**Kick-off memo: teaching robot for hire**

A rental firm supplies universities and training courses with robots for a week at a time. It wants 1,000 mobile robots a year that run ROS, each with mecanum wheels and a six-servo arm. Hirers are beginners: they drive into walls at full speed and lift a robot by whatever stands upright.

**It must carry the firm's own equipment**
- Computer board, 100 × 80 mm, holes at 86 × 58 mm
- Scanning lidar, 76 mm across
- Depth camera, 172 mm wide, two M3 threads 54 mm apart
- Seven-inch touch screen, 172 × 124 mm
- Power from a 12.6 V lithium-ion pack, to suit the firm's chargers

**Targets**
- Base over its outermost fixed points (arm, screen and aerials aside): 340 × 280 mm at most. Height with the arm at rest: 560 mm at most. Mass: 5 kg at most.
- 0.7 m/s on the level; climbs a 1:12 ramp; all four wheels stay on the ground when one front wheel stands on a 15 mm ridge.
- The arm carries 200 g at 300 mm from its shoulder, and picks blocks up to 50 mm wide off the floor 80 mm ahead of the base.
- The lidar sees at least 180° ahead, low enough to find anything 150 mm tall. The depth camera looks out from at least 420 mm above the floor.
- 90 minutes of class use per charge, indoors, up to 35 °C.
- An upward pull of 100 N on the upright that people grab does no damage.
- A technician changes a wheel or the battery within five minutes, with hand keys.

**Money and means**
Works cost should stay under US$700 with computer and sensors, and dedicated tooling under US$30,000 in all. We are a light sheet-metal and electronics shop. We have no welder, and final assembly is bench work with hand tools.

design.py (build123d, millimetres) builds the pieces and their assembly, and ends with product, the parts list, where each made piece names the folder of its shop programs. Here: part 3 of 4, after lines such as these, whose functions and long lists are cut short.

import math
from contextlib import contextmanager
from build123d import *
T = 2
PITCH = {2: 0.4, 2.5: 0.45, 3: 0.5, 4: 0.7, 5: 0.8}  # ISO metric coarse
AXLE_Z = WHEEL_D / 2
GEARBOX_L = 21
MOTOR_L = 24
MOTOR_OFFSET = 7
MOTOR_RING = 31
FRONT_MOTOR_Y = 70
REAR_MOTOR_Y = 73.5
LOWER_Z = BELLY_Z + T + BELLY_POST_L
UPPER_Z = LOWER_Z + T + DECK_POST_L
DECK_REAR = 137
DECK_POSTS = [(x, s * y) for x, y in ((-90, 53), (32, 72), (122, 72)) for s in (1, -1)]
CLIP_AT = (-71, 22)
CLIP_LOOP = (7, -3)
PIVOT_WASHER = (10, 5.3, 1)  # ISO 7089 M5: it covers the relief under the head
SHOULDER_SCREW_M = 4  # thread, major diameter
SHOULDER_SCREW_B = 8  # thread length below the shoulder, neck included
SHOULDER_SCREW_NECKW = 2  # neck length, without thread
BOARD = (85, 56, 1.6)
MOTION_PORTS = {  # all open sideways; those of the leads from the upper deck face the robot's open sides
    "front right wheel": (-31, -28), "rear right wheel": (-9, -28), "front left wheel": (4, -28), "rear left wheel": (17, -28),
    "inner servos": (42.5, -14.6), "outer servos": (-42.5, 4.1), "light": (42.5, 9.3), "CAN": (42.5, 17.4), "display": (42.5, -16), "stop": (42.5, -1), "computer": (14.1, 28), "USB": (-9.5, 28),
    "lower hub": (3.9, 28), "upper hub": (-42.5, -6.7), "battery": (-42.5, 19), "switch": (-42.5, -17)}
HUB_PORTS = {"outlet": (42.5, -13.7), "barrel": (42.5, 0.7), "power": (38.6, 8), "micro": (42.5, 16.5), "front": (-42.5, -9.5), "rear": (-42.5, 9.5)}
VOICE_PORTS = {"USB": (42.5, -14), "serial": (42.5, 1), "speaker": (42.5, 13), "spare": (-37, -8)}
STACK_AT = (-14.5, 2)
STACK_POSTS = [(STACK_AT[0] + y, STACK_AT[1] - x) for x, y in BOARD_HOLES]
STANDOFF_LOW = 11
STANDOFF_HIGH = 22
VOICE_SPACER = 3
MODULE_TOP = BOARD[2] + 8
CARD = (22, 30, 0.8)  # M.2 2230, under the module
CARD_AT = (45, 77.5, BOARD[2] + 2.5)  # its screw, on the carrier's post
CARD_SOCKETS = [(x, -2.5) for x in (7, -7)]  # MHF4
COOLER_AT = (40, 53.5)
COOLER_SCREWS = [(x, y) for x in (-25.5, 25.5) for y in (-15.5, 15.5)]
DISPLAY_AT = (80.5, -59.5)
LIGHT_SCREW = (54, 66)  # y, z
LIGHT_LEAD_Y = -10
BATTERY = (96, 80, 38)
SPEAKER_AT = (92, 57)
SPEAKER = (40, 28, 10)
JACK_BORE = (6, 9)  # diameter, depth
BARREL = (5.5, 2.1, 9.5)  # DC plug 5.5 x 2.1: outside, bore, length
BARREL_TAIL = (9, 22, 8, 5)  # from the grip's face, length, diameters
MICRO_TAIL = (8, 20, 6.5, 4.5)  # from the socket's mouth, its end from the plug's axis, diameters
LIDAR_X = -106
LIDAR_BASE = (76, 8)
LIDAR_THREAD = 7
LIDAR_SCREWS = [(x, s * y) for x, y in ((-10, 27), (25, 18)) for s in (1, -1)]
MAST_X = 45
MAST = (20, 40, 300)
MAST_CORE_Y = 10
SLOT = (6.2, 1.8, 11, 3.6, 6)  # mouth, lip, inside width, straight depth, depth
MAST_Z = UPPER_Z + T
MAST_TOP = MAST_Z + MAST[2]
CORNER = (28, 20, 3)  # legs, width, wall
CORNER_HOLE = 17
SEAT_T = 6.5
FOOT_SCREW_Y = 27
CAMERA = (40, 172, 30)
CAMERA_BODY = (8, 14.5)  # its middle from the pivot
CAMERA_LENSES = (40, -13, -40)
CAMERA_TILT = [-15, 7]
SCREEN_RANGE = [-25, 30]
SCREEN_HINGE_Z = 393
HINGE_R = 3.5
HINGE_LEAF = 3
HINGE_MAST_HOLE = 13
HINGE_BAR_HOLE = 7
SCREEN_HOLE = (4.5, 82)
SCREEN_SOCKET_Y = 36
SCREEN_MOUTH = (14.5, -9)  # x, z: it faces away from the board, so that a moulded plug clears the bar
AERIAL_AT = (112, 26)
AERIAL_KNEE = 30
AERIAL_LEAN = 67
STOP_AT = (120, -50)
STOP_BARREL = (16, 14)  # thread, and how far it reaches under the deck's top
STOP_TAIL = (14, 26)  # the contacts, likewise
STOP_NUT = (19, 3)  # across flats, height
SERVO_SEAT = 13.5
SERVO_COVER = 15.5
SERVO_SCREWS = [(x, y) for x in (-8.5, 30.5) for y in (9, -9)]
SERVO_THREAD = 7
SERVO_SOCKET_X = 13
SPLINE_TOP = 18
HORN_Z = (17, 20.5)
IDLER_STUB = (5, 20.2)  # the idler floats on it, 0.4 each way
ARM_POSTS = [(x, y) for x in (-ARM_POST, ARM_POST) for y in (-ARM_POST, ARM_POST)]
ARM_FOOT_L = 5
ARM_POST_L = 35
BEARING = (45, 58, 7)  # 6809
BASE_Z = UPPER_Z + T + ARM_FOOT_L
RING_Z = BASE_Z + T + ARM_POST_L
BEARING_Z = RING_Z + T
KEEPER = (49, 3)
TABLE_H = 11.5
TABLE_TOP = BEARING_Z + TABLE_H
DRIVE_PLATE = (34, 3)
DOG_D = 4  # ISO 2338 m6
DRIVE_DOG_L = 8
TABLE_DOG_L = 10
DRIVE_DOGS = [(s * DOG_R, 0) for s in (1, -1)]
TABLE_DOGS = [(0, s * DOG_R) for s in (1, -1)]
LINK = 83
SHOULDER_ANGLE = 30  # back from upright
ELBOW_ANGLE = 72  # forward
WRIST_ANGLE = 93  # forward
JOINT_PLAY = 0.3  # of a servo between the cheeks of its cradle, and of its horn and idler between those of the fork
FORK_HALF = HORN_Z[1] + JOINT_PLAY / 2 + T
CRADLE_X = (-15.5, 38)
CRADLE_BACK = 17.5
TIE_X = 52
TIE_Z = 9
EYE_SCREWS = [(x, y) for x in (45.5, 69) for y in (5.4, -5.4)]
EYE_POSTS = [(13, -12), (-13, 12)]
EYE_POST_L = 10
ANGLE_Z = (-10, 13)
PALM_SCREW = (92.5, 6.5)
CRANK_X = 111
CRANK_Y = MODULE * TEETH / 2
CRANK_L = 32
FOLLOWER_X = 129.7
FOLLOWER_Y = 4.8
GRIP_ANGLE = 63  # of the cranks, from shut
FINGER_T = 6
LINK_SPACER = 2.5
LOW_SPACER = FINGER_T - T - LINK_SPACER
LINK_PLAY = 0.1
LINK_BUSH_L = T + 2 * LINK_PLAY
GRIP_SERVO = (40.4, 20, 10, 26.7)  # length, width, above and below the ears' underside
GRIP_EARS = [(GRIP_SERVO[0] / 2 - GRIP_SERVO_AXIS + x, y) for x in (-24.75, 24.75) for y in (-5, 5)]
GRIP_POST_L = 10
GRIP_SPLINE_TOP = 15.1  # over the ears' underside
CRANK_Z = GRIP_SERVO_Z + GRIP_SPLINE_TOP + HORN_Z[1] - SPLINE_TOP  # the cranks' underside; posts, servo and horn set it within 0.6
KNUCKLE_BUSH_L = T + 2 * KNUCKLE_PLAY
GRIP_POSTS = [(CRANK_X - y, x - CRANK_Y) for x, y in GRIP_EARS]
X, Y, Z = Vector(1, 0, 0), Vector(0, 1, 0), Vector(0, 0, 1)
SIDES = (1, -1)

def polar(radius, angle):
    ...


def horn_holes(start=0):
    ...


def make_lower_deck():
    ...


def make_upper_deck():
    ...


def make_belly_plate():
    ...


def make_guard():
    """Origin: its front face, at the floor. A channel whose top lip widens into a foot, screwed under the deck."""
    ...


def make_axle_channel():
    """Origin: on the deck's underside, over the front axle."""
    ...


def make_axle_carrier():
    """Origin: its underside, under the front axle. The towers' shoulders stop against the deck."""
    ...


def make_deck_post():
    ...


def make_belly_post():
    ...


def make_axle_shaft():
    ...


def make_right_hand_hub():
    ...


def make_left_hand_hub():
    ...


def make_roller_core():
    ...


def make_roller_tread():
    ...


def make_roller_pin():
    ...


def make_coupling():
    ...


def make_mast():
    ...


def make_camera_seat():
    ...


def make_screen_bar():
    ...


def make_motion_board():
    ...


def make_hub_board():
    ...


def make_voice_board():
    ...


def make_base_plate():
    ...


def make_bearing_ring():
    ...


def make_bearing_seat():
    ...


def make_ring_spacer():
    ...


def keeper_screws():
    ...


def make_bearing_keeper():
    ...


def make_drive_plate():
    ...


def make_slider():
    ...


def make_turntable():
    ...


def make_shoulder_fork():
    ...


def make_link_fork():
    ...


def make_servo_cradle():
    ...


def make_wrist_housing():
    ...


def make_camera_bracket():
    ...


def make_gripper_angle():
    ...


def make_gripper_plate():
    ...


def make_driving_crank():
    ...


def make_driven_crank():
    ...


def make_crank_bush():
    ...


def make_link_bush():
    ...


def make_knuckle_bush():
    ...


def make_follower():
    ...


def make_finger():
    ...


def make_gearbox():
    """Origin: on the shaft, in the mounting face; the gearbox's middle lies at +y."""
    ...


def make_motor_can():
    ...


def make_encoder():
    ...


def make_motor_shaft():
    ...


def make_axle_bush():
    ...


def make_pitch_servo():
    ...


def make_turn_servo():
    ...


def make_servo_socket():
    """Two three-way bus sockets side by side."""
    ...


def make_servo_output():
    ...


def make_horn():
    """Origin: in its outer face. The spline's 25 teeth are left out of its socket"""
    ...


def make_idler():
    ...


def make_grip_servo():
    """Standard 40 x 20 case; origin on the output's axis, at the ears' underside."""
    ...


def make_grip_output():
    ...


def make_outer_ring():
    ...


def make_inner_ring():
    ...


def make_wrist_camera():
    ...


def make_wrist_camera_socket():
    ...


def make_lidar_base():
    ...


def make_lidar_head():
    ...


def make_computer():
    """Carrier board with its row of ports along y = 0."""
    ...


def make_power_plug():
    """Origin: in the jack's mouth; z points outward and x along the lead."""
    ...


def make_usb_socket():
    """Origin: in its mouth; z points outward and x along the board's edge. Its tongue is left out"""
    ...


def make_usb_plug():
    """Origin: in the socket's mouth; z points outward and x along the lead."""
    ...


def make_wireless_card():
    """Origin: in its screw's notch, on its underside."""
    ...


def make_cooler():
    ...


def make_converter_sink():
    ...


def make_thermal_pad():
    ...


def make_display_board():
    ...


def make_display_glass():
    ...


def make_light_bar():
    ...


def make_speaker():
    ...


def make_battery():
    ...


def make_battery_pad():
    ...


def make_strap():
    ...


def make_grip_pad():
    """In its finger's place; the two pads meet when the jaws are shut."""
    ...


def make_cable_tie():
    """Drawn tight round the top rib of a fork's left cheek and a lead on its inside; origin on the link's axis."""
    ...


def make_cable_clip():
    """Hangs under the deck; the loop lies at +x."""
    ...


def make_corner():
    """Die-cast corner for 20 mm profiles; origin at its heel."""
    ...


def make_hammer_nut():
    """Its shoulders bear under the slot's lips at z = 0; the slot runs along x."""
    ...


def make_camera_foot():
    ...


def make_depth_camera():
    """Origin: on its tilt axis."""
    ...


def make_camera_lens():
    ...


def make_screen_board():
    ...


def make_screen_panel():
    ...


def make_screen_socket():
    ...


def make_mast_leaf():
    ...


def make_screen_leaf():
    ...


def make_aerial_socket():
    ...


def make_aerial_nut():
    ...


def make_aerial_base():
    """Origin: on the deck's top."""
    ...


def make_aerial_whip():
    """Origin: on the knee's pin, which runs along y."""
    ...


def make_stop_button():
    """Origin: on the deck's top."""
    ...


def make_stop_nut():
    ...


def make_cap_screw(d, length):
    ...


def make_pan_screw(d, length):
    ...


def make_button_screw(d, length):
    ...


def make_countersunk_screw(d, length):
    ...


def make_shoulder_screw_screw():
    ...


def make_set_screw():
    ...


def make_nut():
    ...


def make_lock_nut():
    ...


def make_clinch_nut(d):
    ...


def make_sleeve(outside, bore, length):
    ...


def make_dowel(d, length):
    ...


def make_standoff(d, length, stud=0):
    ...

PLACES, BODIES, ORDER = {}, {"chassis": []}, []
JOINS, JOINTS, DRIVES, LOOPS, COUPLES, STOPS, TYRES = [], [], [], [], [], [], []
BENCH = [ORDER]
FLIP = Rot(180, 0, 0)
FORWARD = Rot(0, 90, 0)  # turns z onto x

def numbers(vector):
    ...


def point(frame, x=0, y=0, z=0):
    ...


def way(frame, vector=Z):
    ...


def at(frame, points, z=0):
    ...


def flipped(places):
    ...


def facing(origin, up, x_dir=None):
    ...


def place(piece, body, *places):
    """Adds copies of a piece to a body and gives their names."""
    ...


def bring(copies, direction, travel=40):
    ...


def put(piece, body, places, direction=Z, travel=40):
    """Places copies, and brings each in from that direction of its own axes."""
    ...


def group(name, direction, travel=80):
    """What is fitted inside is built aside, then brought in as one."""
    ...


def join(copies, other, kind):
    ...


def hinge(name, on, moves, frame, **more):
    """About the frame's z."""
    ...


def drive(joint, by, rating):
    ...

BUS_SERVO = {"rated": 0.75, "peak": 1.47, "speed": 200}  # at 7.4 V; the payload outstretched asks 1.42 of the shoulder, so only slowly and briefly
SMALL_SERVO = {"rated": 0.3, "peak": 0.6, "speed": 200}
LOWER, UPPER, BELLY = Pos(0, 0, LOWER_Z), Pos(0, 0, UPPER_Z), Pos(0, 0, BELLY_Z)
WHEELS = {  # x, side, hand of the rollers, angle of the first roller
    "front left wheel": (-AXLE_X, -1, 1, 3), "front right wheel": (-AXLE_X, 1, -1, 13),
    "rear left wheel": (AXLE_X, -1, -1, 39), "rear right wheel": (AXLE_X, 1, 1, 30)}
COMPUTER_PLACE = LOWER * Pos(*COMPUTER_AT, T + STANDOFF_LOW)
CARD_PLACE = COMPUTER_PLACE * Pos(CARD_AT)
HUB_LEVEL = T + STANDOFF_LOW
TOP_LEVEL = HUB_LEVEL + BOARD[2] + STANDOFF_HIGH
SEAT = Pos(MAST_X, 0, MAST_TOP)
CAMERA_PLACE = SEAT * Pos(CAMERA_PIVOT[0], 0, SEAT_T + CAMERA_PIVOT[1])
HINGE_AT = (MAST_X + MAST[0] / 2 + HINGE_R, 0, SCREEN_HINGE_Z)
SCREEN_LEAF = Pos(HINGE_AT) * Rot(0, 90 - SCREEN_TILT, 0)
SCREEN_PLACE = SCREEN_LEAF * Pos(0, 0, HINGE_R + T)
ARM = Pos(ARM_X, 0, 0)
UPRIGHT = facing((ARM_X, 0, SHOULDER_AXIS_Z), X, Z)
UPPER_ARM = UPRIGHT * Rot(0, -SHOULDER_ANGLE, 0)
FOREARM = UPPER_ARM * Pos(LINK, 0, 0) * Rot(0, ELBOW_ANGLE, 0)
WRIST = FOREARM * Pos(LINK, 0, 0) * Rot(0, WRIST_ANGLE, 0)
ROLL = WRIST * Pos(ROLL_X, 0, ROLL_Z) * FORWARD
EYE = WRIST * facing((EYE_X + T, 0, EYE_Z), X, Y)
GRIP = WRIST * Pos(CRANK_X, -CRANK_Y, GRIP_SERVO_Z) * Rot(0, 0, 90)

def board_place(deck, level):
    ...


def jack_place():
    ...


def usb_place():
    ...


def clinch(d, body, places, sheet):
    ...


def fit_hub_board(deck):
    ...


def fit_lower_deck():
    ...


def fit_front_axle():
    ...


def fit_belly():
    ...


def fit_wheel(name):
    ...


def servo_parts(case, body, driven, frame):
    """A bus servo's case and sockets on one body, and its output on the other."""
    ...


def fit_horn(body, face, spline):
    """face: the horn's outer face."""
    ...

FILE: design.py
def fit_arm_base():
    servo = ARM * Pos(0, 0, BASE_Z + T + SERVO_SEAT)
    put("Spacer M3 x 5", "chassis", at(ARM, ARM_POSTS, UPPER_Z + T))
    with group("arm base", Z):
        put("Base plate", "chassis", [ARM * Pos(0, 0, BASE_Z)])
        parts = servo_parts("Turn servo", "chassis", "turntable", servo)
        bring(parts, Z)
        put("Pan screw M2 x 6", "chassis", flipped(at(ARM, SERVO_SCREWS, BASE_Z)))
        horn = servo * Pos(0, 0, HORN_Z[1])
        fit_horn("turntable", horn * Rot(0, 0, 45), parts[2])
        with group("drive plate", Z, 30):
            plate, = put("Drive plate", "turntable", [horn])
            join(put(f"Dowel {DOG_D} x {DRIVE_DOG_L}", "turntable", at(horn, DRIVE_DOGS)), plate, "press")
        put("Pan screw M2 x 6", "turntable", at(horn, horn_holes(45), DRIVE_PLATE[1]))
    put("Standoff M3 x 35", "chassis", at(ARM, ARM_POSTS, BASE_Z + T))
    put("Cap screw M3 x 16", "chassis", flipped(at(ARM, ARM_POSTS, UPPER_Z)))
    put("Slider", "turntable", [horn * Pos(0, 0, DRIVE_PLATE[1])])  # greased
    put("Bearing ring", "chassis", [ARM * Pos(0, 0, RING_Z)])
    put("Ring spacer", "chassis", at(ARM, ARM_POSTS, BEARING_Z))
    bearing = ARM * Pos(0, 0, BEARING_Z)
    with group("turntable", Z):
        table, = put("Turntable", "turntable", [bearing])
        join(put(f"Dowel {DOG_D} x {TABLE_DOG_L}", "turntable", at(bearing, TABLE_DOGS, TABLE_H - TABLE_DOG_L)), table, "press")
        with group("bearing", -Z, 40):
            seat, = put("Bearing seat", "chassis", [bearing * Pos(0, 0, BEARING[2])])
            rings = place("Bearing inner ring", "turntable", bearing) + place("Bearing outer ring", "chassis", bearing)
            bring(rings, -Z)
            join(rings[1:], seat, "press")
        join(rings[:1], table, "press")
        put("Bearing keeper", "turntable", [bearing * Pos(0, 0, -KEEPER[1])], -Z)
        put("Cap screw M2 x 8", "turntable", flipped(at(bearing, keeper_screws(), -KEEPER[1])))
    put("Cap screw M3 x 16", "chassis", at(bearing, ARM_POSTS, BEARING[2] + T))
    put("Shoulder fork", "turntable", [ARM * Pos(0, 0, TABLE_TOP)])
    put("Cap screw M2 x 6", "turntable", at(ARM, horn_holes(45), TABLE_TOP + T))
    hinge("base", "chassis", "turntable", bearing, range=[-90, 90])
    drive("base", parts[::2], BUS_SERVO)


@contextmanager
def pitch_joint(name, on, fork_end, body, link, travel):
    """A link on its servo, set between the cheeks of the fork before it. The horn's side locates it; the idler slides out to the other cheek."""
    servo = link * Rot(90, 0, 0) * Pos(0, 0, JOINT_PLAY / 2)
    horn, idler = [fork_end * Rot(s * 90, 0, 0) * Pos(0, 0, FORK_HALF - T) for s in SIDES]
    with group(body, way(fork_end, X)):
        put("Servo cradle", body, [link])
        parts = servo_parts("Pitch servo", body, on, servo)
        bring(parts, way(link, -Z))
        for s, turn, cheek in zip(SIDES, (Pos(), FLIP), (T, T + JOINT_PLAY)):
            put("Pan screw M2 x 6", body, [servo * Pos(x, y, s * (SERVO_SEAT + cheek * (y > 0))) * turn for x, y in SERVO_SCREWS])
        fit_horn(on, horn, parts[2])
        put("Idler", on, [idler])
        yield
    put("Idler screw", body, [servo * FLIP * Pos(0, 0, IDLER_STUB[1])])
    for disc in (horn, idler):
        put("Cap screw M2 x 5", on, at(disc, horn_holes(), T))
    hinge(name, on, body, link * Rot(-90, 0, 0), range=travel)
    drive(name, parts[::2], BUS_SERVO)


def fit_link_fork(body, link):
    base = link * Pos(CRADLE_X[1], 0, 0) * FORWARD
    link_fork, = put("Link fork", body, [base])
    put("Cap screw M2 x 5", body, at(base, horn_holes(45), T))
    ties = place("Cable tie", body, *at(link, [(TIE_X, 0)]), link * Pos(TIE_X, 0, 0) * Rot(0, 0, 180))
    BENCH[-1].append({"put": ties, "in_place": "tied"})
    join(ties, link_fork, "tie")


def fit_wrist():
    put("Wrist housing", "wrist", [WRIST], X)
    put("Cap screw M2 x 5", "wrist", at(WRIST * Pos(CRADLE_X[1], 0, 0) * FORWARD, horn_holes(45), T), travel=20)
    parts = servo_parts("Turn servo", "wrist", "hand", ROLL)
    BENCH[-1].append({"put": parts, "path": [way(WRIST, -5 * X), way(WRIST, -60 * Z)]})
    put("Pan screw M2 x 6", "wrist", at(ROLL, SERVO_SCREWS, SERVO_SEAT + T))
    fit_horn("hand", ROLL * Pos(0, 0, HORN_Z[1]) * Rot(0, 0, 45), parts[2])
    hinge("wrist roll", "wrist", "hand", ROLL, range=[-135, 135])
    drive("wrist roll", parts[::2], BUS_SERVO)
    put("Camera bracket", "wrist", [WRIST])
    put("Cap screw M2 x 5", "wrist", at(WRIST, EYE_SCREWS, CRADLE_BACK + T), travel=10)
    put("Standoff M2 x 10", "wrist", at(EYE, EYE_POSTS))
    put("Pan screw M2 x 6", "wrist", flipped(at(EYE, EYE_POSTS, -T)))
    board = EYE * Pos(0, 0, EYE_POST_L)
    camera, socket = place("Wrist camera", "wrist", board) + place("Wrist camera socket", "wrist", board)
    bring([camera, socket], way(board))
    join([socket], camera, "solder")
    put("Pan screw M2 x 6", "wrist", at(board, EYE_POSTS, BOARD[2]))


def fit_pivot(body, frame, top, bottom):
    """A screw from above with a lock nut below, drawn tight on the bushes; the links turn on these."""
    put("Pan screw M3 x 16", body, [frame * Pos(0, 0, top)])
    put("Lock nut M3", body, [frame * Pos(0, 0, bottom) * FLIP], travel=8)


def fit_jaw(side, s):
    """A finger on its crank and two followers; s is +1 on the left."""
    finger, swing = f"{side} finger", Rot(0, 0, s * GRIP_ANGLE)
    reach = polar(CRANK_L, s * GRIP_ANGLE)
    root = WRIST * Pos(FOLLOWER_X, s * FOLLOWER_Y, 0)
    knuckle, pin = WRIST * Pos(CRANK_X + reach[0], s * CRANK_Y + reach[1], 0), root * Pos(*reach, 0)
    top, bottom = T + LINK_SPACER + LINK_BUSH_L, -LOW_SPACER - LINK_BUSH_L
    jaw = knuckle * Pos(0, 0, FINGER_T / 2 - LOW_SPACER) * Rot(90 - 90 * s, 0, 0)
    plate, = put("Finger", finger, [jaw], X)
    join(put("Grip pad", finger, [jaw], -Y, 10), plate, "glue")
    head = T + LINK_SPACER + KNUCKLE_BUSH_L
    put("Knuckle bush", finger, [knuckle * Pos(0, 0, head) * FLIP], -Z, 10)
    fit_pivot(finger, knuckle, head, -LOW_SPACER)
    hinge(f"{side} knuckle", f"{side} crank", finger, knuckle * Pos(0, 0, CRANK_Z))
    for level, seat, gap in (("upper", root * Pos(0, 0, T) * swing, LINK_SPACER), ("lower", root * swing * FLIP, LOW_SPACER)):
        body, eye = f"{side} {level} follower", seat * Pos(0, 0, gap + LINK_PLAY)
        put(f"Spacer M3 x {gap}", "hand", [seat], travel=10)
        put("Follower", body, [eye], travel=10)
        for carrier, x in (("hand", 0), (finger, CRANK_L)):
            put("Link bush", carrier, [seat * Pos(x, 0, gap + LINK_BUSH_L) * FLIP], -Z, 10)
        hinge(body, "hand", body, eye)
        LOOPS.append({"between": [body, finger], "at": point(eye, CRANK_L), "axis": way(WRIST)})
    fit_pivot("hand", root, top, bottom)
    fit_pivot(finger, pin, top, bottom)


def fit_gripper():
    put("Gripper angle", "hand", [WRIST], X)
    put("Cap screw M2 x 5", "hand", at(ROLL, horn_holes(45), HORN_Z[1] + T))
    palm = [(PALM_SCREW[0], s * PALM_SCREW[1]) for s in SIDES]
    put("Spacer M3 x 8", "hand", at(WRIST, palm, ANGLE_Z[0] + T))
    with group("gripper", way(WRIST, X)):
        put("Gripper plate", "hand", [WRIST])
        put("Standoff M3 x 10", "hand", flipped(at(WRIST, GRIP_POSTS)))
        put("Button screw M3 x 5", "hand", at(WRIST, GRIP_POSTS, T))
        idle = WRIST * Pos(CRANK_X, CRANK_Y, 0)
        put("Button screw M3 x 12", "hand", [idle * FLIP])
        put("Crank bush", "hand", [idle * Pos(0, 0, T)])
        driven, = put("Driven crank", "left crank", [idle * Pos(0, 0, CRANK_Z + T) * Rot(0, 0, GRIP_ANGLE) * FLIP], -Z)
        put("Brass washer", "hand", [idle * Pos(0, 0, CRANK_Z + T + LINK_PLAY)])
        put("Lock nut M3", "hand", [idle * Pos(0, 0, CRANK_Z + T + LINK_PLAY + 0.5)])
        parts = place("Grip servo", "hand", GRIP) + place("Grip servo output", "right crank", GRIP)
        bring(parts, way(GRIP, -Z))
        put("Pan screw M3 x 6", "hand", flipped(at(GRIP, GRIP_EARS)))
        crank_place = WRIST * Pos(CRANK_X, -CRANK_Y, CRANK_Z) * Rot(0, 0, -GRIP_ANGLE)
        fit_horn("right crank", crank_place * Rot(0, 0, 45), parts[1])
        driving, = put("Driving crank", "right crank", [crank_place])
        put("Pan screw M2 x 4", "right crank", at(crank_place, horn_holes(45), T))
        hinge("grip", "hand", "right crank", crank_place * FLIP, range=[-GRIP_ANGLE, 90 - GRIP_ANGLE])  # the jaws' whole stroke, 0 to 64 mm, takes 90 of the servo's 150 degrees
        hinge("left crank", "hand", "left crank", idle * Pos(0, 0, CRANK_Z) * FLIP)
        COUPLES.append({"follows": "left crank", "drive": "grip", "ratio": -1, "between": [driven, driving]})
        drive("grip", parts, SMALL_SERVO)
        fit_jaw("left", 1)
        fit_jaw("right", -1)
    put("Cap screw M3 x 16", "hand", at(WRIST, palm, T))
    put("Nut M3", "hand", flipped(at(WRIST, palm, ANGLE_Z[0])), travel=10)


def fit_arm():
    fit_arm_base()
    with pitch_joint("shoulder", "turntable", UPRIGHT, "upper arm", UPPER_ARM, [SHOULDER_ANGLE - 90, SHOULDER_ANGLE + 90]):
        fit_link_fork("upper arm", UPPER_ARM)
    with pitch_joint("elbow", "upper arm", UPPER_ARM * Pos(LINK, 0, 0), "forearm", FOREARM, [-90 - ELBOW_ANGLE, 90 - ELBOW_ANGLE]):
        fit_link_fork("forearm", FOREARM)
    with pitch_joint("wrist", "forearm", FOREARM * Pos(LINK, 0, 0), "wrist", WRIST, [-85 - WRIST_ANGLE, 95 - WRIST_ANGLE]):  # its horn is set 5 degrees forward
        fit_wrist()
    fit_gripper()


def fit_hammer_nuts(faces):
    """faces: on the mast's surface over a slot, z outward and x upward."""
    for face in faces:
        put("Hammer nut", "chassis", [face * Pos(0, 0, -SLOT[1])], X, round(MAST_TOP + 10 - face.position.Z))


def fit_mast():
    foot = Pos(MAST_X, 0, MAST_Z)
    cores = [(0, s * MAST_CORE_Y) for s in SIDES]
    put("Mast", "chassis", [foot])
    put("Button screw M5 x 12", "chassis", flipped(at(foot, cores, -T)))
    for s in SIDES:
        corner = foot * Rot(0, 0, 90 - 90 * s) * Pos(0, MAST[1] / 2, 0)
        wall = corner * facing((0, 0, CORNER_HOLE), Y, Z)
        fit_hammer_nuts([wall])
        put("Corner", "chassis", [corner])
        put("Button screw M4 x 8", "chassis", [corner * Pos(0, CORNER_HOLE, CORNER[2]), wall * Pos(0, 0, CORNER[2])], travel=12)
    back = [facing((MAST_X + MAST[0] / 2, y, SCREEN_HINGE_Z + HINGE_MAST_HOLE), X, Z) for _, y in cores]
    fit_hammer_nuts(back)
    put("Camera seat", "chassis", [SEAT])
    put("Countersunk screw M5 x 12", "chassis", at(SEAT, cores, SEAT_T - 0.1))
    parts = place("Camera foot", "chassis", SEAT * Pos(0, 0, SEAT_T)) + place("Depth camera", "depth camera", CAMERA_PLACE)
    lenses = CAMERA_PLACE * facing((CAMERA_BODY[0] - CAMERA[0] / 2 + 3, 0, CAMERA_BODY[1]), -X, Y)
    bring(parts + place("Camera lens", "depth camera", *at(lenses, [(y, 0) for y in CAMERA_LENSES])), Z)
    put("Cap screw M3 x 12", "chassis", flipped(at(SEAT, [(0, s * FOOT_SCREW_Y) for s in SIDES])))
    hinge("camera tilt", "chassis", "depth camera", CAMERA_PLACE * Rot(-90, 0, 0), range=CAMERA_TILT, holds_by=parts)
    with group("screen", X):
        bar, = put("Screen bar", "screen", [SCREEN_LEAF * Pos(0, 0, HINGE_R)])
        holes_in_bar = [(HINGE_BAR_HOLE, y) for _, y in cores]
        clinch(3, "screen", at(SCREEN_PLACE, holes_in_bar), bar)
        leaves = place("Mast leaf", "chassis", facing(HINGE_AT, -X, Z)) + place("Screen leaf", "screen", SCREEN_LEAF)
        bring(leaves, way(SCREEN_LEAF, -Z))
        put("Button screw M3 x 8", "screen", flipped(at(SCREEN_LEAF, holes_in_bar, HINGE_R - HINGE_LEAF)))
        parts = place("Screen board", "screen", SCREEN_PLACE) + place("Screen panel", "screen", SCREEN_PLACE)
        bring(parts + place("Screen socket", "screen", *at(SCREEN_PLACE, [(0, s * SCREEN_SOCKET_Y) for s in SIDES])), way(SCREEN_PLACE))
        ears = [(SCREEN_HOLE[0], s * SCREEN_HOLE[1]) for s in SIDES]
        put("Button screw M3 x 8", "screen", at(SCREEN_PLACE, ears, BOARD[2]))
        put("Nut M3", "screen", flipped(at(SCREEN_PLACE, ears, -T)))
    put("Button screw M4 x 8", "chassis", [where * Pos(0, 0, HINGE_LEAF) for where in back])
    hinge("screen tilt", "chassis", "screen", facing(HINGE_AT, -Y), range=SCREEN_RANGE, holds_by=leaves)

def fit_upper_deck():
    with group("upper deck", Z):
        deck, = put("Upper deck", "chassis", [UPPER])
        clinch(4, "chassis", flipped(at(UPPER, [(MAST_X, s * (MAST[1] / 2 + CORNER_HOLE)) for s in SIDES])), deck)
        display = UPPER * Pos(*DISPLAY_AT, 0)
        parts = place("Display board", "chassis", display) + place("Display glass", "chassis", display * Pos(0, 0, T - 0.5))
        bring(parts, -Z)
        join(parts[:1] + put("Speaker", "chassis", [UPPER * Pos(*SPEAKER_AT, 0)], -Z), deck, "glue")  # both by double-sided tape
        stop = UPPER * Pos(*STOP_AT, T)
        put("Stop button", "chassis", [stop])
        put("Stop nut", "chassis", [stop * Pos(0, 0, -T) * FLIP])
        fit_hub_board(UPPER)
        put("Spacer M2.5 x 3", "chassis", at(UPPER, STACK_POSTS, TOP_LEVEL))
        put("Voice board", "chassis", [board_place(UPPER, TOP_LEVEL + VOICE_SPACER)])
        put("Pan screw M2.5 x 10", "chassis", at(UPPER, STACK_POSTS, TOP_LEVEL + VOICE_SPACER + BOARD[2]))
        fit_arm()
        fit_mast()
    put("Cap screw M3 x 8", "chassis", at(UPPER, DECK_POSTS, T))


def fit_aerials():
    for side, s in (("left", -1), ("right", 1)):
        foot, body = UPPER * Pos(AERIAL_AT[0], s * AERIAL_AT[1], T), f"{side} aerial"
        put("Aerial socket", "chassis", [foot * Pos(0, 0, -T)], -Z, 13)
        put("Aerial nut", "chassis", [foot])
        knee = foot * Pos(0, 0, AERIAL_KNEE)
        parts = place("Aerial base", "chassis", foot) + place("Aerial whip", body, knee * Rot(0, AERIAL_LEAN, 0))
        bring(parts, Z)
        hinge(body, "chassis", body, knee * Rot(-90, 0, 0), range=[-AERIAL_LEAN, 90 - AERIAL_LEAN], holds_by=parts)


# Cables

def on(body, frame, *points):
    return [(body, Vector(point(frame, *p))) for p in points]


def fixed(*points):
    return on("chassis", Pos(), *points)


def plug(frame, mouth, outward, lead, body="chassis"):
    """From a socket's mouth straight out to the cable's first corner."""
    return on(body, frame, mouth, Vector(mouth) + outward * lead)


def board_plug(board, port, height, lead, overhang=0):
    """Sockets on the edge open outward, the others upward."""
    x, y = port
    outward = X * math.copysign(1, x) if abs(x) == BOARD[0] / 2 else Y * math.copysign(1, y) if abs(y) == BOARD[1] / 2 else Z
    return plug(board, Vector(x, y, BOARD[2] + height) + outward * overhang, outward, lead)


def cable(d, start, corners, end):
    """Straight runs between corners, each bent as widely as the runs allow, to six diameters."""
    stops = start + corners + end[::-1]
    runs = [b - a for (_, a), (_, b) in zip(stops, stops[1:])]
    spreads = [0, *[math.tan(math.radians(a.get_angle(b)) / 2) for a, b in zip(runs, runs[1:])], 0]
    radii = [min(6 * d, run.length / (a + b)) for run, a, b in zip(runs, spreads, spreads[1:])]
    through = []
    for k, run in enumerate(runs):
        heading = run.normalized()
        for n, s in ((k, 1), (k + 1, -1)):
            body, corner = stops[n]
            there = corner + heading * s * spreads[n] * min(radii[max(n - 1, 0):n + 1])
            if not through or (there - Vector(through[-1][1])).length > 1:
                through.append([body, numbers(there), numbers(heading)])
    return {"d": d, "finish": "black rubber", "through": through}


def motor_cables(motion):
    """The front leads pass through the clips under the deck, and hang slack from there to the rocking axle."""
    clip_x, clip_z = CLIP_AT[0] + CLIP_LOOP[0], LOWER_Z + CLIP_LOOP[1]
    for name, (x, side, *_) in WHEELS.items():
        front, y = x < 0, min(STACK_AT[1] - MOTION_PORTS[name][0], 28)
        socket = (x - math.copysign(7, x), side * ((FRONT_MOTOR_Y if front else REAR_MOTOR_Y) - GEARBOX_L - MOTOR_L - 8), AXLE_Z + MOTOR_OFFSET + 11)
        if front:
            corners = fixed((-51, y, 92), (-53, side * 5, 70), (clip_x, side * 8, clip_z), (clip_x, side * 38, clip_z), (-74, side * 34, 56)) + on("front axle", Pos(), (-95, side * 30, 60))
        else:
            corners = fixed((-51, y, 72), (85, socket[1], 72))
        yield cable(1.4, board_plug(motion, MOTION_PORTS[name], 2.5, 8.5), corners, plug(Pos(), socket, X if front else -X, 7, "front axle" if front else "chassis"))


def through_tie(body, link, side, d, lift=0):
    """Over a fork's base and along the inside of its cheek, toward the next joint."""
    return on(body, link, *[(TIE_X + x, side * (FORK_HALF - T - d / 2 - 0.05), TIE_Z + z + lift) for x, z in ((-17, 8), (-4, 0), (9, 0))])


def servo_cables(motion):
    """One flat three-core bus of 0.5 mm² in two branches. It passes each pitch joint on the outside of the bend, and loops at the base and the wrist roll."""
    # The supply cores are spliced through behind each servo's two plugs, so that its sockets carry only its own current; the splices are left out
    d = 1.5

    def side_plug(body, link, z):
        return plug(link, (SERVO_SOCKET_X + 0.5, SERVO_COVER - 0.5, z), Y, 4.6, body)

    def over_joint(body, link, lift=0):
        return on(body, link, (-16 - lift, 18.6, 19 + lift), (8, 19.6, 21 + lift))

    base = [plug(ARM, (SERVO_SOCKET_X, s * 4, BASE_Z + 0.5), -Z, 14.5) for s in SIDES]
    roll = [plug(ROLL, (SERVO_SOCKET_X, s * 4, 0.5 - SERVO_COVER), -Z, 6, "wrist") for s in SIDES]
    yield cable(d, board_plug(motion, MOTION_PORTS["inner servos"], 4.9, 11, 5.5), fixed((-52, -54, 134), (-66, -22, 135)), base[1])
    yield cable(d, base[0], fixed((-57, 4, 135), (-57, 4, 200)) + on("upper arm", UPPER_ARM, (14, 4, 62), (40, 14, 44), (23, 19.6, 17)), side_plug("upper arm", UPPER_ARM, 4))
    yield cable(d, side_plug("upper arm", UPPER_ARM, -4), on("upper arm", UPPER_ARM, (27, 19.6, -2)) + through_tie("upper arm", UPPER_ARM, 1, d, -0.9) + over_joint("forearm", FOREARM), side_plug("forearm", FOREARM, 4))
    yield cable(d, board_plug(motion, MOTION_PORTS["outer servos"], 4.9, 10, 5.5),
                fixed((-18, 58, 136), (-54, -8, 137), (-55, -8, 198)) + on("upper arm", UPPER_ARM, (16, 14, 80), (50, 20, 66), (22, 21, 30)) + through_tie("upper arm", UPPER_ARM, 1, d, 0.9)
                + over_joint("forearm", FOREARM, 3) + through_tie("forearm", FOREARM, 1, d) + over_joint("wrist", WRIST), side_plug("wrist", WRIST, 4))
    yield cable(d, side_plug("wrist", WRIST, -4), on("wrist", WRIST, (28, 19.6, -15), (40, 17, -13)), roll[0])
    yield cable(d, roll[1], on("wrist", WRIST, (39.5, -4, -38), (66, -4, -38)) + on("hand", WRIST, (76, -4, -68), (95, -4, -62)), plug(WRIST, (CRANK_X - GRIP_SERVO[1] / 2, -4, -18), -X, 6, "hand"))


def cables():
    motion, voice = board_place(LOWER, TOP_LEVEL), board_place(UPPER, TOP_LEVEL + VOICE_SPACER)
    low, high = board_place(LOWER, HUB_LEVEL), board_place(UPPER, HUB_LEVEL)

    def outlet(hub, name, upper, lead=12):
        return board_plug(hub, HUB_PORTS[name], 12.4 if upper else 3.9, lead)

    def computer(x, z, lead=11):
        return plug(COMPUTER_PLACE, (x, 0, BOARD[2] + z), -Y, lead)

    def screen(s):
        return plug(SCREEN_PLACE, (SCREEN_MOUTH[0], s * SCREEN_SOCKET_Y, SCREEN_MOUTH[1]), -Z, 32, "screen")

    def in_slot(x, y):
        """Down one of the mast's slots."""
        return fixed((MAST_X + x, y, 300), (MAST_X + x, y, 215))

    along_arm = (on("wrist", WRIST, (24, -22, 50), (8, -18.6, 28), (-20, -18.6, 19)) + through_tie("forearm", FOREARM, -1, 2.5)[::-1] + on("forearm", FOREARM, (-14, -18.6, 22))
                 + through_tie("upper arm", UPPER_ARM, -1, 2.5)[::-1] + on("upper arm", UPPER_ARM, (20, -20, 32), (50, -20, 66), (16, -22, 84)) + fixed((-57, 30, 198), (-54, 58, 174)))
    return [
        cable(3.5, plug(Pos(), (48, BATTERY[1] / 2, 48), Y, 14), fixed((24, 54, 48), (25, 56, 90), (28, 66, 120)), board_plug(motion, MOTION_PORTS["battery"], 4, 20, 4.5)),
        *motor_cables(motion), *servo_cables(motion),
        cable(2.5, board_plug(motion, MOTION_PORTS["computer"], 6.3, 10), fixed((23.5, -68, 123), (6, -68, 127.5)), plug(jack_place(), (BARREL_TAIL[1], 0, BARREL[2] - JACK_BORE[1] + BARREL_TAIL[0]), X, 18)),
        cable(1.6, board_plug(motion, MOTION_PORTS["lower hub"], 3, 7, 2), fixed((22.5, -2, 107.6)), board_plug(low, HUB_PORTS["power"], 7, 8)),
        cable(1.6, board_plug(motion, MOTION_PORTS["upper hub"], 3, 7, 2), fixed((-27, 51, 131), (-51, -15, 131), (-51, -15, 177)), board_plug(high, HUB_PORTS["power"], 7, 10)),
        cable(1.3, board_plug(motion, MOTION_PORTS["light"], 2.5, 5.5), fixed((14.5, -44, 112), (14.5, -44, 73), (100, -32, 73)), plug(Pos(), (DECK_REAR, LIGHT_LEAD_Y, LIGHT_SCREW[1]), -X, 9)),
        cable(1.3, board_plug(motion, MOTION_PORTS["display"], -3.1, 14), fixed((0, -62, 110), (45, -64, 112)), plug(UPPER * Pos(*DISPLAY_AT, 0), (-14, -8, -7.5), -Z, 16)),
        cable(1.3, board_plug(motion, MOTION_PORTS["stop"], 2.5, 8), fixed((0, -60, 117), (100, -60, 114)), plug(UPPER, (*STOP_AT, T - STOP_TAIL[1]), -Z, 10)),
        cable(2.5, plug(usb_place(), (MICRO_TAIL[1], 0, MICRO_TAIL[0]), X, 9), fixed((14, 57, 105)), outlet(low, "rear", True)),
        cable(2.5, plug(LOWER, (LIDAR_X + LIDAR_BASE[0] / 2 + 4, 0, T + 3), X, 8), fixed((-56, 56, 90)), outlet(low, "front", False)),
        cable(2.5, board_plug(low, HUB_PORTS["micro"], 1.4, 9), fixed((20, -49, 86), (55, -49, 86)), computer(44, 4)),
        cable(2.5, board_plug(high, HUB_PORTS["micro"], 1.4, 9), fixed((19, -50, 158), (22, -56, 132), (71.5, -58, 130)), computer(44, 12.5)),
        cable(2.5, board_plug(voice, VOICE_PORTS["USB"], 1.4, 8.5), fixed((-46.5, -49, 176), (-46.5, 54, 160.5)), outlet(high, "front", False, 9.5)),
        *[cable(1, board_plug(voice * Pos(0, s, 0), VOICE_PORTS["speaker"], 2.5, 5 - s), fixed((16 - s, -45.5 + s, 182), (16 - s, 44, 176), (16 - s, 46, 137 - s)),
                plug(UPPER * Pos(*SPEAKER_AT, 0), (-SPEAKER[0] / 2, 0, -5 - s), -X, 10)) for s in SIDES],
        cable(2.5, plug(EYE, (-6, 7, EYE_POST_L - 2.5), -X, 17, "wrist"), along_arm, outlet(high, "front", True, 13.5)),
        cable(3, plug(CAMERA_PLACE, (CAMERA_BODY[0] + CAMERA[0] / 2, 45, CAMERA_BODY[1]), X, 12, "depth camera"),
              fixed((74, 44, 452), (43.6, 23, 425), (43.6, 16.6, 400)) + in_slot(-1.4, 16.6)[1:] + fixed((43.6, 25, 195), (16, 58, 172)), outlet(high, "rear", True, 13.5)),
        cable(2.5, screen(1), fixed((46.7, 34, 330)) + in_slot(1.7, 17) + fixed((46.7, 25, 187), (31, 48, 170), (14, 56, 160.5)), outlet(high, "rear", False, 11.5)),
        cable(3, screen(-1), fixed((46, -36, 338), (63, -22, 331), (61, -10, 317)) + in_slot(6.6, -10) + fixed((59, -10, 198), (58, 50, 172), (27, 52, 166), (27, 46, 133), (30, -30, 135), (51, -52, 124)), computer(23.75, 4)),
        *[cable(1.1, plug(UPPER, (AERIAL_AT[0], s * AERIAL_AT[1], -7), -Z, 10), fixed((108 + 4 * s, 44 - 2 * s, 110 - 2 * s)), plug(CARD_PLACE, (*socket, CARD[2] + 0.6), Y, 10 - 2 * s)) for s, socket in zip(SIDES, CARD_SOCKETS)]]


def copies(name, piece):
    return [where * piece for where in PLACES[name]]


# Catalogue

GREEN, BLACK, BRIGHT = "#35c878 anodised aluminium", "#1c1c1e anodised aluminium", "stainless steel"
BLACK_PLASTIC = "#202022 plastic"
SHEET, BAR = "aluminium 5052-H32", "aluminium 6061-T6"


def made(name, material, finish):
    return {name: {"folder": name.lower().replace(" ", "_").replace("-", "_"), "material": material, "finish": finish}}


def unit(bought, **parts):
    """Each part: material, finish, grams, and its threads if it has any."""
    return {name.replace("_", " "): {"bought": bought, "material": material, "finish": finish, "grams": grams, **({"threads": threads} if threads else {})}
            for name, (material, finish, grams, *threads) in parts.items()}


def thread(d, start, end, male=False, pitch=None):
    return {"male": male, "d": d, "pitch": pitch or PITCH[d], "from": numbers(start), "to": numbers(end)}


def bores(d, points, z0, z1):
    return [thread(d, (x, y, z0), (x, y, z1)) for x, y in points]


def screws(kind, standard, sizes):
    return {f"{kind} screw M{d} x {length}": {"bought": f"{standard} M{d}x{length}", "finish": BRIGHT} for d, length in sizes}


def standoff(d, length, grams, stud=0):
    kind = f"male-female hexagon standoff M{d} x {length} + {stud}" if stud else f"hexagon standoff M{d} x {length}, female-female"
    threads = bores(d, [(0, 0)], length, length - 8) + [thread(d, (0, 0, 0), (0, 0, -stud), True)] if stud else bores(d, [(0, 0)], length, 0)
    return {f"Standoff M{d} x {length}": {"bought": kind + ", brass", "material": "brass", "finish": "brass", "grams": grams, "threads": threads}}


def spacer(d, length, material, finish, grams):
    return {f"Spacer M{d} x {length}": {"bought": f"round spacer M{d} x {length}, {material}", "material": material, "finish": finish, "grams": grams}}


def catalogue():
    case = bores(2, SERVO_SCREWS, SERVO_SEAT, SERVO_SEAT - SERVO_THREAD) + bores(2, SERVO_SCREWS, -SERVO_SEAT, SERVO_THREAD - SERVO_SEAT)
    gearbox = [(x, MOTOR_OFFSET + y) for x, y in (polar(MOTOR_RING / 2, 30 + 60 * k) for k in range(6))]
    middle, sma = [(0, 0)], (6.35, 25.4 / 36)
    pieces = {}
    for names, material, finish in (
            (("Lower deck", "Upper deck", "Axle channel", "Base plate", "Bearing ring", "Bearing keeper", "Drive plate", "Shoulder fork", "Link fork", "Servo cradle", "Wrist housing", "Gripper angle"), SHEET, GREEN),
            (("Belly plate", "Guard", "Axle carrier", "Screen bar", "Camera bracket", "Gripper plate", "Driving crank", "Driven crank", "Follower", "Finger"), SHEET, BLACK),
            (("Deck post", "Belly post", "Camera seat"), BAR, BLACK), (("Turntable", "Bearing seat"), BAR, GREEN), (("Mast",), "aluminium 6063-T6", BLACK),
            (("Axle shaft",), "stainless steel 303", BRIGHT), (("Roller pin",), "stainless steel 304", BRIGHT), (("Coupling", "Crank bush", "Link bush", "Knuckle bush", "Ring spacer"), "brass C360", "brass"),
            (("Right-hand hub", "Left-hand hub"), "PA6-GF30", BLACK_PLASTIC), (("Roller core", "Slider"), "acetal (POM)", BLACK_PLASTIC), (("Roller tread",), "TPU", "black rubber"),
            (("Motion board", "Hub board", "Voice board"), "FR4", BLACK_PLASTIC)):
        for name in names:
            pieces |= made(name, material, finish)
    for part in (
            unit("gear motor 37 mm, 150 g, 12 V, 56:1 spur gearbox, 205 rpm, 0.8 N m and 4 A at stall, with Hall encoder and soldered leads",
                 Gearbox=("steel", "#5a0f14 paint", 72, *bores(3, gearbox, 0, -4)), Motor=("steel", "zinc steel", 66), Encoder=("PA6", BLACK_PLASTIC, 7), Motor_shaft=("steel", BRIGHT, 5)),
            unit("serial bus servo 15 kg cm, 7.4 V, 2.5 A at stall, metal gears",
                 Pitch_servo=("PA6-GF30", BLACK_PLASTIC, 49, *case, *bores(3, middle, -IDLER_STUB[1], 6 - IDLER_STUB[1])), Turn_servo=("PA6-GF30", BLACK_PLASTIC, 48, *case),
                 Servo_sockets=("PA6", "white plastic", 0.2), Servo_output=("steel", BRIGHT, 2, *bores(3, middle, SPLINE_TOP, SPLINE_TOP - 6))),
            unit("serial bus servo 6 kg cm, 7.4 V, 1.2 A at stall, 40 x 20 case",
                 Grip_servo=("PA6-GF30", BLACK_PLASTIC, 44), Grip_servo_output=("brass", "brass", 2, *bores(3, middle, GRIP_SPLINE_TOP, GRIP_SPLINE_TOP - 6))),
            unit("servo horn 25T, 20 mm metal disc", Horn=("aluminium", "aluminium", 2.4, *bores(2, horn_holes(), 0, -3))),
            unit("servo idler disc 20 mm, metal", Idler=("aluminium", "aluminium", 2.6, *bores(2, horn_holes(), 0, HORN_Z[0] - HORN_Z[1]))),
            unit("thin ball bearing 6809-2Z, 45 x 58 x 7", Bearing_inner_ring=("bearing steel", BRIGHT, 14), Bearing_outer_ring=("bearing steel", BRIGHT, 26)),
            unit("flanged plain bush 10 x 12 x 7, flange 18, plastic", Axle_bush=("filled PA6", BLACK_PLASTIC, 0.56)),
            unit("shoulder screw 5 x 6, M4, 12.9", Shoulder_screw=("alloy steel 12.9", "blackened steel", 3.4, thread(SHOULDER_SCREW_M, -Z * SHOULDER_SCREW_NECKW, -Z * SHOULDER_SCREW_B, True))),
            unit("time-of-flight lidar with its brushless motor, 360 degrees, 5 V 0.8 A, USB", Lidar_base=("PC", BLACK_PLASTIC, 65, *bores(3, LIDAR_SCREWS, 0, LIDAR_THREAD)), Lidar_head=("PC", "#0c0c0e plastic", 75)),
            unit("Jetson Nano computer on its carrier board, 5 V 4 A", Computer=("FR4", "#6a6a6e plastic", 78, *bores(2, [(COOLER_AT[0] + x, COOLER_AT[1] + y) for x, y in COOLER_SCREWS], MODULE_TOP, MODULE_TOP - 5),
                                                                                  *bores(2, [CARD_AT[:2]], CARD_AT[2], 0))),
            unit("dual-band Wi-Fi and Bluetooth card, M.2 2230 key A+E, two MHF4 sockets, 3.3 V 0.6 A", Wireless_card=("FR4", "#1d5a35 plastic", 2.8)),
            unit("DC lead with an angled plug 5.5 x 2.1 at each end, 5 A", Angled_power_plug=("PVC", BLACK_PLASTIC, 4)),
            unit("USB 2.0 lead, type A to side-angled Micro-B", Angled_USB_plug=("PVC", BLACK_PLASTIC, 2.5)),
            unit("USB Micro-B socket for a circuit board", USB_socket=("steel", BRIGHT, 0.3)),
            unit("heat sink 59 x 39 with a 40 mm fan, 5 V 0.2 A", Cooler=("aluminium", BLACK, 72)),
            unit("finned heat sink 50 x 15 x 12, black anodised, 22 K/W", Converter_sink=("aluminium", BLACK, 9.4)),
            unit("thermal pad 50 x 15 x 0.5, adhesive on both faces, insulating, 0.6 W/m K", Thermal_pad=("acrylic adhesive", "white plastic", 0.6)),
            unit("USB camera module 640 x 480, 5 V 0.2 A, M12 lens", Wrist_camera=("FR4", BLACK_PLASTIC, 11), Wrist_camera_socket=("PA6", "white plastic", 0.4)),
            unit("structured-light depth camera, 5 V 0.5 A, on its foot with a torque hinge",
                 Camera_foot=("ABS", BLACK_PLASTIC, 70, *bores(3, [(0, s * FOOT_SCREW_Y) for s in SIDES], 0, 7)), Depth_camera=("ABS", BLACK_PLASTIC, 238), Camera_lens=("glass", "#3a3f55 plastic", 0.2)),
            unit("7 inch touch screen 1024 x 600, HDMI and USB, 5 V 0.5 A", Screen_board=("FR4", "#0a7fb0 plastic", 78), Screen_panel=("glass", "#101012 plastic", 182), Screen_socket=("steel", BRIGHT, 1.5)),
            unit("torque hinge 36 mm, 0.7 N m", Mast_leaf=("zinc", "black paint", 11), Screen_leaf=("zinc", "black paint", 15)),
            unit("OLED display module 0.91 inch, 3.3 V, I2C", Display_board=("FR4", "#123a6e plastic", 4), Display_glass=("glass", "#101012 plastic", 0.5)),
            unit("RGB light bar, 14 addressable LEDs, 5 V 0.8 A", Light_bar=("FR4", "white plastic", 5)),
            unit("cavity speaker 40 x 28, 8 ohm 2 W, self-adhesive", Speaker=("ABS", BLACK_PLASTIC, 10)),
            unit("lithium-ion battery pack 3S, 12.6 V 9.6 Ah, with protection board, thermistor, 30 A fuse, charging lead and XT60 plug", Battery=("lithium-ion cells", "#23262c plastic", 520)),
            unit("self-adhesive foam pad 86 x 70 x 2", Battery_pad=("foam", "black rubber", 1.5)),
            unit("hook-and-loop battery strap 25 x 300", Strap=("fabric", "black fabric", 6)),
            unit("self-adhesive rubber pad 20 x 6 x 1", Grip_pad=("rubber", "black rubber", 0.15)),
            unit("black nylon cable tie, 2.5 wide, cut off after tightening", Cable_tie=("PA6", BLACK_PLASTIC, 0.15)),
            unit("nylon cable clip 4 mm, for an M3 screw", Cable_clip=("PA6", BLACK_PLASTIC, 0.3)),
            unit("die-cast corner bracket 28 x 28 x 20 for profile 20", Corner=("aluminium", "aluminium", 11)),
            unit("hammer nut for profile 20, slot 6, M4, steel", Hammer_nut=("steel", "zinc steel", 1.2, *bores(4, middle, 1.3, -3.1))),
            unit("SMA bulkhead socket with pigtail and MHF4 plug", Aerial_socket=("brass", "brass", 3, thread(sma[0], (0, 0, 0), (0, 0, 11), True, sma[1]))),
            unit("SMA nut 1/4-36", Aerial_nut=("brass", "brass", 0.4, thread(sma[0], (0, 0, 0), (0, 0, 2), False, sma[1]))),
            unit("latching stop button for a 16 mm hole, red 30 mm mushroom head, two break contacts, turn to release",
                 Stop_button=("PA6", "#c81e1e plastic", 20, thread(STOP_BARREL[0], (0, 0, 0), (0, 0, -STOP_BARREL[1]), True, 1))),
            unit("thin hexagon nut M16 x 1, plastic", Stop_nut=("PA6", BLACK_PLASTIC, 2, thread(STOP_BARREL[0], (0, 0, 0), (0, 0, STOP_NUT[1]), False, 1))),
            unit("Wi-Fi aerial 2.4 and 5 GHz, SMA, with a torque hinge", Aerial_base=("ABS", BLACK_PLASTIC, 4, thread(sma[0], (0, 0, 3.5), (0, 0, 10), False, sma[1])), Aerial_whip=("TPE", BLACK_PLASTIC, 5)),
            screws("Cap", "ISO4762", [(2, 5), (2, 6), (2, 8), (3, 6), (3, 8), (3, 12), (3, 16), (4, 12)]),
            screws("Pan", "ISO7045", [(2, 4), (2, 6), (2.5, 6), (2.5, 10), (3, 6), (3, 16)]),
            screws("Button", "ISO7380", [(3, 5), (3, 8), (3, 12), (4, 8), (5, 12)]), screws("Countersunk", "ISO10642", [(5, 12)]),
            standoff(2, 10, 0.5), standoff(2.5, 11, 1.2), standoff(2.5, 22, 3.2, 6), standoff(3, 10, 1), standoff(3, 35, 3.6),
            spacer(2.5, 3, "nylon", BLACK_PLASTIC, 0.05), spacer(3, LOW_SPACER, "aluminium", BLACK, 0.08), spacer(3, LINK_SPACER, "aluminium", BLACK, 0.14),
            spacer(3, 5, "brass", "brass", 0.5), spacer(3, 8, "aluminium", BRIGHT, 0.44)):
        pieces |= part
    for name, bought, finish in (
            ("Idler screw", "ISO7380 M3x5", "blackened steel"), ("Set screw", "ISO4026 M3x4", "blackened steel"), ("Tapping screw", "TAPPING 2.2x13", "blackened steel"),
            ("Nut M3", "ISO4032 M3", BRIGHT), ("Lock nut M3", "ISO10511 M3", BRIGHT), ("Washer M4", "ISO7089 M4", "blackened steel"), ("Washer M5", "ISO7089 M5", "blackened steel"),
            ("Brass washer", "ISO7089 M3", "brass"), ("Clinch nut M3", "CLINCH M3", "zinc steel"), ("Clinch nut M4", "CLINCH M4", "zinc steel")):
        pieces[name] = {"bought": bought, "finish": finish}
    for length in (DRIVE_DOG_L, TABLE_DOG_L):
        pieces[f"Dowel {DOG_D} x {length}"] = {"bought": f"ISO2338 {DOG_D}x{length}", "finish": BRIGHT}
    return pieces


if __name__ == "__main__":
    fit_lower_deck()
    fit_front_axle()
    fit_belly()
    fit_upper_deck()
    fit_aerials()
    for wheel_name in WHEELS:
        fit_wheel(wheel_name)

    assembly = Compound(children=[
        *copies("Lower deck", make_lower_deck()),  # Lower deck
        *copies("Upper deck", make_upper_deck()),  # Upper deck
        *copies("Axle channel", make_axle_channel()),  # Axle channel
        *copies("Base plate", make_base_plate()),  # Base plate
        *copies("Bearing ring", make_bearing_ring()),  # Bearing ring
        *copies("Bearing keeper", make_bearing_keeper()),  # Bearing keeper
        *copies("Bearing seat", make_bearing_seat()),  # Bearing seat
        *copies("Drive plate", make_drive_plate()),  # Drive plate
        *copies("Slider", make_slider()),  # Slider
        *copies("Shoulder fork", make_shoulder_fork()),  # Shoulder fork
        *copies("Link fork", make_link_fork()),  # Link fork
        *copies("Servo cradle", make_servo_cradle()),  # Servo cradle
        *copies("Wrist housing", make_wrist_housing()),  # Wrist housing
        *copies("Gripper angle", make_gripper_angle()),  # Gripper angle
        *copies("Belly plate", make_belly_plate()),  # Belly plate
        *copies("Guard", make_guard()),  # Guard
        *copies("Axle carrier", make_axle_carrier()),  # Axle carrier
        *copies("Screen bar", make_screen_bar()),  # Screen bar
        *copies("Camera bracket", make_camera_bracket()),  # Camera bracket
        *copies("Gripper plate", make_gripper_plate()),  # Gripper plate
        *copies("Driving crank", make_driving_crank()),  # Driving crank
        *copies("Driven crank", make_driven_crank()),  # Driven crank
        *copies("Follower", make_follower()),  # Follower
        *copies("Finger", make_finger()),  # Finger
        *copies("Deck post", make_deck_post()),  # Deck post
        *copies("Belly post", make_belly_post()),  # Belly post
        *copies("Camera seat", make_camera_seat()),  # Camera seat
        *copies("Turntable", make_turntable()),  # Turntable
        *copies("Mast", make_mast()),  # Mast
        *copies("Axle shaft", make_axle_shaft()),  # Axle shaft
        *copies("Roller pin", make_roller_pin()),  # Roller pin
        *copies("Coupling", make_coupling()),  # Coupling
        *copies("Crank bush", make_crank_bush()),  # Crank bush
        *copies("Link bush", make_link_bush()),  # Link bush
        *copies("Knuckle bush", make_knuckle_bush()),  # Knuckle bush
        *copies("Ring spacer", make_ring_spacer()),  # Ring spacer
        *copies("Right-hand hub", make_right_hand_hub()),  # Right-hand hub
        *copies("Left-hand hub", make_left_hand_hub()),  # Left-hand hub
        *copies("Roller core", make_roller_core()),  # Roller core
        *copies("Roller tread", make_roller_tread()),  # Roller tread
        *copies("Motion board", make_motion_board()),  # Motion board
        *copies("Hub board", make_hub_board()),  # Hub board
        *copies("Voice board", make_voice_board()),  # Voice board
        *copies("Gearbox", make_gearbox()),  # Gearbox
        *copies("Motor", make_motor_can()),  # Motor
        *copies("Encoder", make_encoder()),  # Encoder
        *copies("Motor shaft", make_motor_shaft()),  # Motor shaft
        *copies("Pitch servo", make_pitch_servo()),  # Pitch servo
        *copies("Turn servo", make_turn_servo()),  # Turn servo
        *copies("Servo sockets", make_servo_socket()),  # Servo sockets
        *copies("Servo output", make_servo_output()),  # Servo output
        *copies("Grip servo", make_grip_servo()),  # Grip servo
        *copies("Grip servo output", make_grip_output()),  # Grip servo output
        *copies("Horn", make_horn()),  # Horn
        *copies("Idler", make_idler()),  # Idler
        *copies("Bearing inner ring", make_inner_ring()),  # Bearing inner ring
        *copies("Bearing outer ring", make_outer_ring()),  # Bearing outer ring
        *copies("Axle bush", make_axle_bush()),  # Axle bush
        *copies("Lidar base", make_lidar_base()),  # Lidar base
        *copies("Lidar head", make_lidar_head()),  # Lidar head
        *copies("Computer", make_computer()),  # Computer
        *copies("Angled power plug", make_power_plug()),  # Angled power plug
        *copies("USB socket", make_usb_socket()),  # USB socket
        *copies("Angled USB plug", make_usb_plug()),  # Angled USB plug
        *copies("Wireless card", make_wireless_card()),  # Wireless card
        *copies("Cooler", make_cooler()),  # Cooler
        *copies("Converter sink", make_converter_sink()),  # Converter sink
        *copies("Thermal pad", make_thermal_pad()),  # Thermal pad
        *copies("Wrist camera", make_wrist_camera()),  # Wrist camera
        *copies("Wrist camera socket", make_wrist_camera_socket()),  # Wrist camera socket
        *copies("Camera foot", make_camera_foot()),  # Camera foot
        *copies("Depth camera", make_depth_camera()),  # Depth camera
        *copies("Camera lens", make_camera_lens()),  # Camera lens
        *copies("Screen board", make_screen_board()),  # Screen board
        *copies("Screen panel", make_screen_panel()),  # Screen panel
        *copies("Screen socket", make_screen_socket()),  # Screen socket
        *copies("Mast leaf", make_mast_leaf()),  # Mast leaf
        *copies("Screen leaf", make_screen_leaf()),  # Screen leaf
        *copies("Display board", make_display_board()),  # Display board
        *copies("Display glass", make_display_glass()),  # Display glass
        *copies("Light bar", make_light_bar()),  # Light bar
        *copies("Speaker", make_speaker()),  # Speaker
        *copies("Battery", make_battery()),  # Battery
        *copies("Battery pad", make_battery_pad()),  # Battery pad
        *copies("Strap", make_strap()),  # Strap
        *copies("Grip pad", make_grip_pad()),  # Grip pad
        *copies("Cable tie", make_cable_tie()),  # Cable tie
        *copies("Cable clip", make_cable_clip()),  # Cable clip
        *copies("Corner", make_corner()),  # Corner
        *copies("Hammer nut", make_hammer_nut()),  # Hammer nut
        *copies("Aerial socket", make_aerial_socket()),  # Aerial socket
        *copies("Aerial nut", make_aerial_nut()),  # Aerial nut
        *copies("Aerial base", make_aerial_base()),  # Aerial base
        *copies("Aerial whip", make_aerial_whip()),  # Aerial whip
        *copies("Stop button", make_stop_button()),  # Stop button
        *copies("Stop nut", make_stop_nut()),  # Stop nut
        *copies("Cap screw M2 x 5", make_cap_screw(2, 5)),  # Cap screw M2 x 5
        *copies("Cap screw M2 x 6", make_cap_screw(2, 6)),  # Cap screw M2 x 6
        *copies("Cap screw M2 x 8", make_cap_screw(2, 8)),  # Cap screw M2 x 8
        *copies("Cap screw M3 x 6", make_cap_screw(3, 6)),  # Cap screw M3 x 6
        *copies("Cap screw M3 x 8", make_cap_screw(3, 8)),  # Cap screw M3 x 8
        *copies("Cap screw M3 x 12", make_cap_screw(3, 12)),  # Cap screw M3 x 12
        *copies("Cap screw M3 x 16", make_cap_screw(3, 16)),  # Cap screw M3 x 16
        *copies("Cap screw M4 x 12", make_cap_screw(4, 12)),  # Cap screw M4 x 12
        *copies("Pan screw M2 x 4", make_pan_screw(2, 4)),  # Pan screw M2 x 4
        *copies("Pan screw M2 x 6", make_pan_screw(2, 6)),  # Pan screw M2 x 6
        *copies("Pan screw M2.5 x 6", make_pan_screw(2.5, 6)),  # Pan screw M2.5 x 6
        *copies("Pan screw M2.5 x 10", make_pan_screw(2.5, 10)),  # Pan screw M2.5 x 10
        *copies("Pan screw M3 x 6", make_pan_screw(3, 6)),  # Pan screw M3 x 6
        *copies("Pan screw M3 x 16", make_pan_screw(3, 16)),  # Pan screw M3 x 16
        *copies("Button screw M3 x 5", make_button_screw(3, 5)),  # Button screw M3 x 5
        *copies("Button screw M3 x 8", make_button_screw(3, 8)),  # Button screw M3 x 8
        *copies("Button screw M3 x 12", make_button_screw(3, 12)),  # Button screw M3 x 12
        *copies("Button screw M4 x 8", make_button_screw(4, 8)),  # Button screw M4 x 8
        *copies("Button screw M5 x 12", make_button_screw(5, 12)),  # Button screw M5 x 12
        *copies("Countersunk screw M5 x 12", make_countersunk_screw(5, 12)),  # Countersunk screw M5 x 12
        *copies("Standoff M2 x 10", make_standoff(2, EYE_POST_L)),  # Standoff M2 x 10
        *copies("Standoff M2.5 x 11", make_standoff(2.5, STANDOFF_LOW)),  # Standoff M2.5 x 11
        *copies("Standoff M2.5 x 22", make_standoff(2.5, STANDOFF_HIGH, 6)),  # Standoff M2.5 x 22
        *copies("Standoff M3 x 10", make_standoff(3, GRIP_POST_L)),  # Standoff M3 x 10
        *copies("Standoff M3 x 35", make_standoff(3, ARM_POST_L)),  # Standoff M3 x 35
        *copies("Spacer M2.5 x 3", make_sleeve(5, 2.7, VOICE_SPACER)),  # Spacer M2.5 x 3
        *copies("Spacer M3 x 1.5", make_sleeve(6, 3.2, LOW_SPACER)),  # Spacer M3 x 1.5
        *copies("Spacer M3 x 2.5", make_sleeve(6, 3.2, LINK_SPACER)),  # Spacer M3 x 2.5
        *copies("Spacer M3 x 5", make_sleeve(5, 3.2, ARM_FOOT_L)),  # Spacer M3 x 5
        *copies("Spacer M3 x 8", make_sleeve(6, 3.2, -ANGLE_Z[0] - T)),  # Spacer M3 x 8
        *copies("Dowel 4 x 8", make_dowel(DOG_D, DRIVE_DOG_L)),  # Dowel 4 x 8
        *copies("Dowel 4 x 10", make_dowel(DOG_D, TABLE_DOG_L)),  # Dowel 4 x 10
        *copies("Idler screw", make_button_screw(3, 5)),  # Idler screw
        *copies("Shoulder screw", make_shoulder_screw_screw()),  # Shoulder screw
        *copies("Set screw", make_set_screw()),  # Set screw
        *copies("Tapping screw", make_pan_screw(2.2, 13)),  # Tapping screw
        *copies("Nut M3", make_nut()),  # Nut M3
        *copies("Lock nut M3", make_lock_nut()),  # Lock nut M3
        *copies("Washer M4", make_sleeve(9, 4.3, 0.8)),  # Washer M4
        *copies("Washer M5", make_sleeve(*PIVOT_WASHER)),  # Washer M5
        *copies("Brass washer", make_sleeve(7, 3.2, 0.5)),  # Brass washer
        *copies("Clinch nut M3", make_clinch_nut(3)),  # Clinch nut M3
        *copies("Clinch nut M4", make_clinch_nut(4)),  # Clinch nut M4
    ])
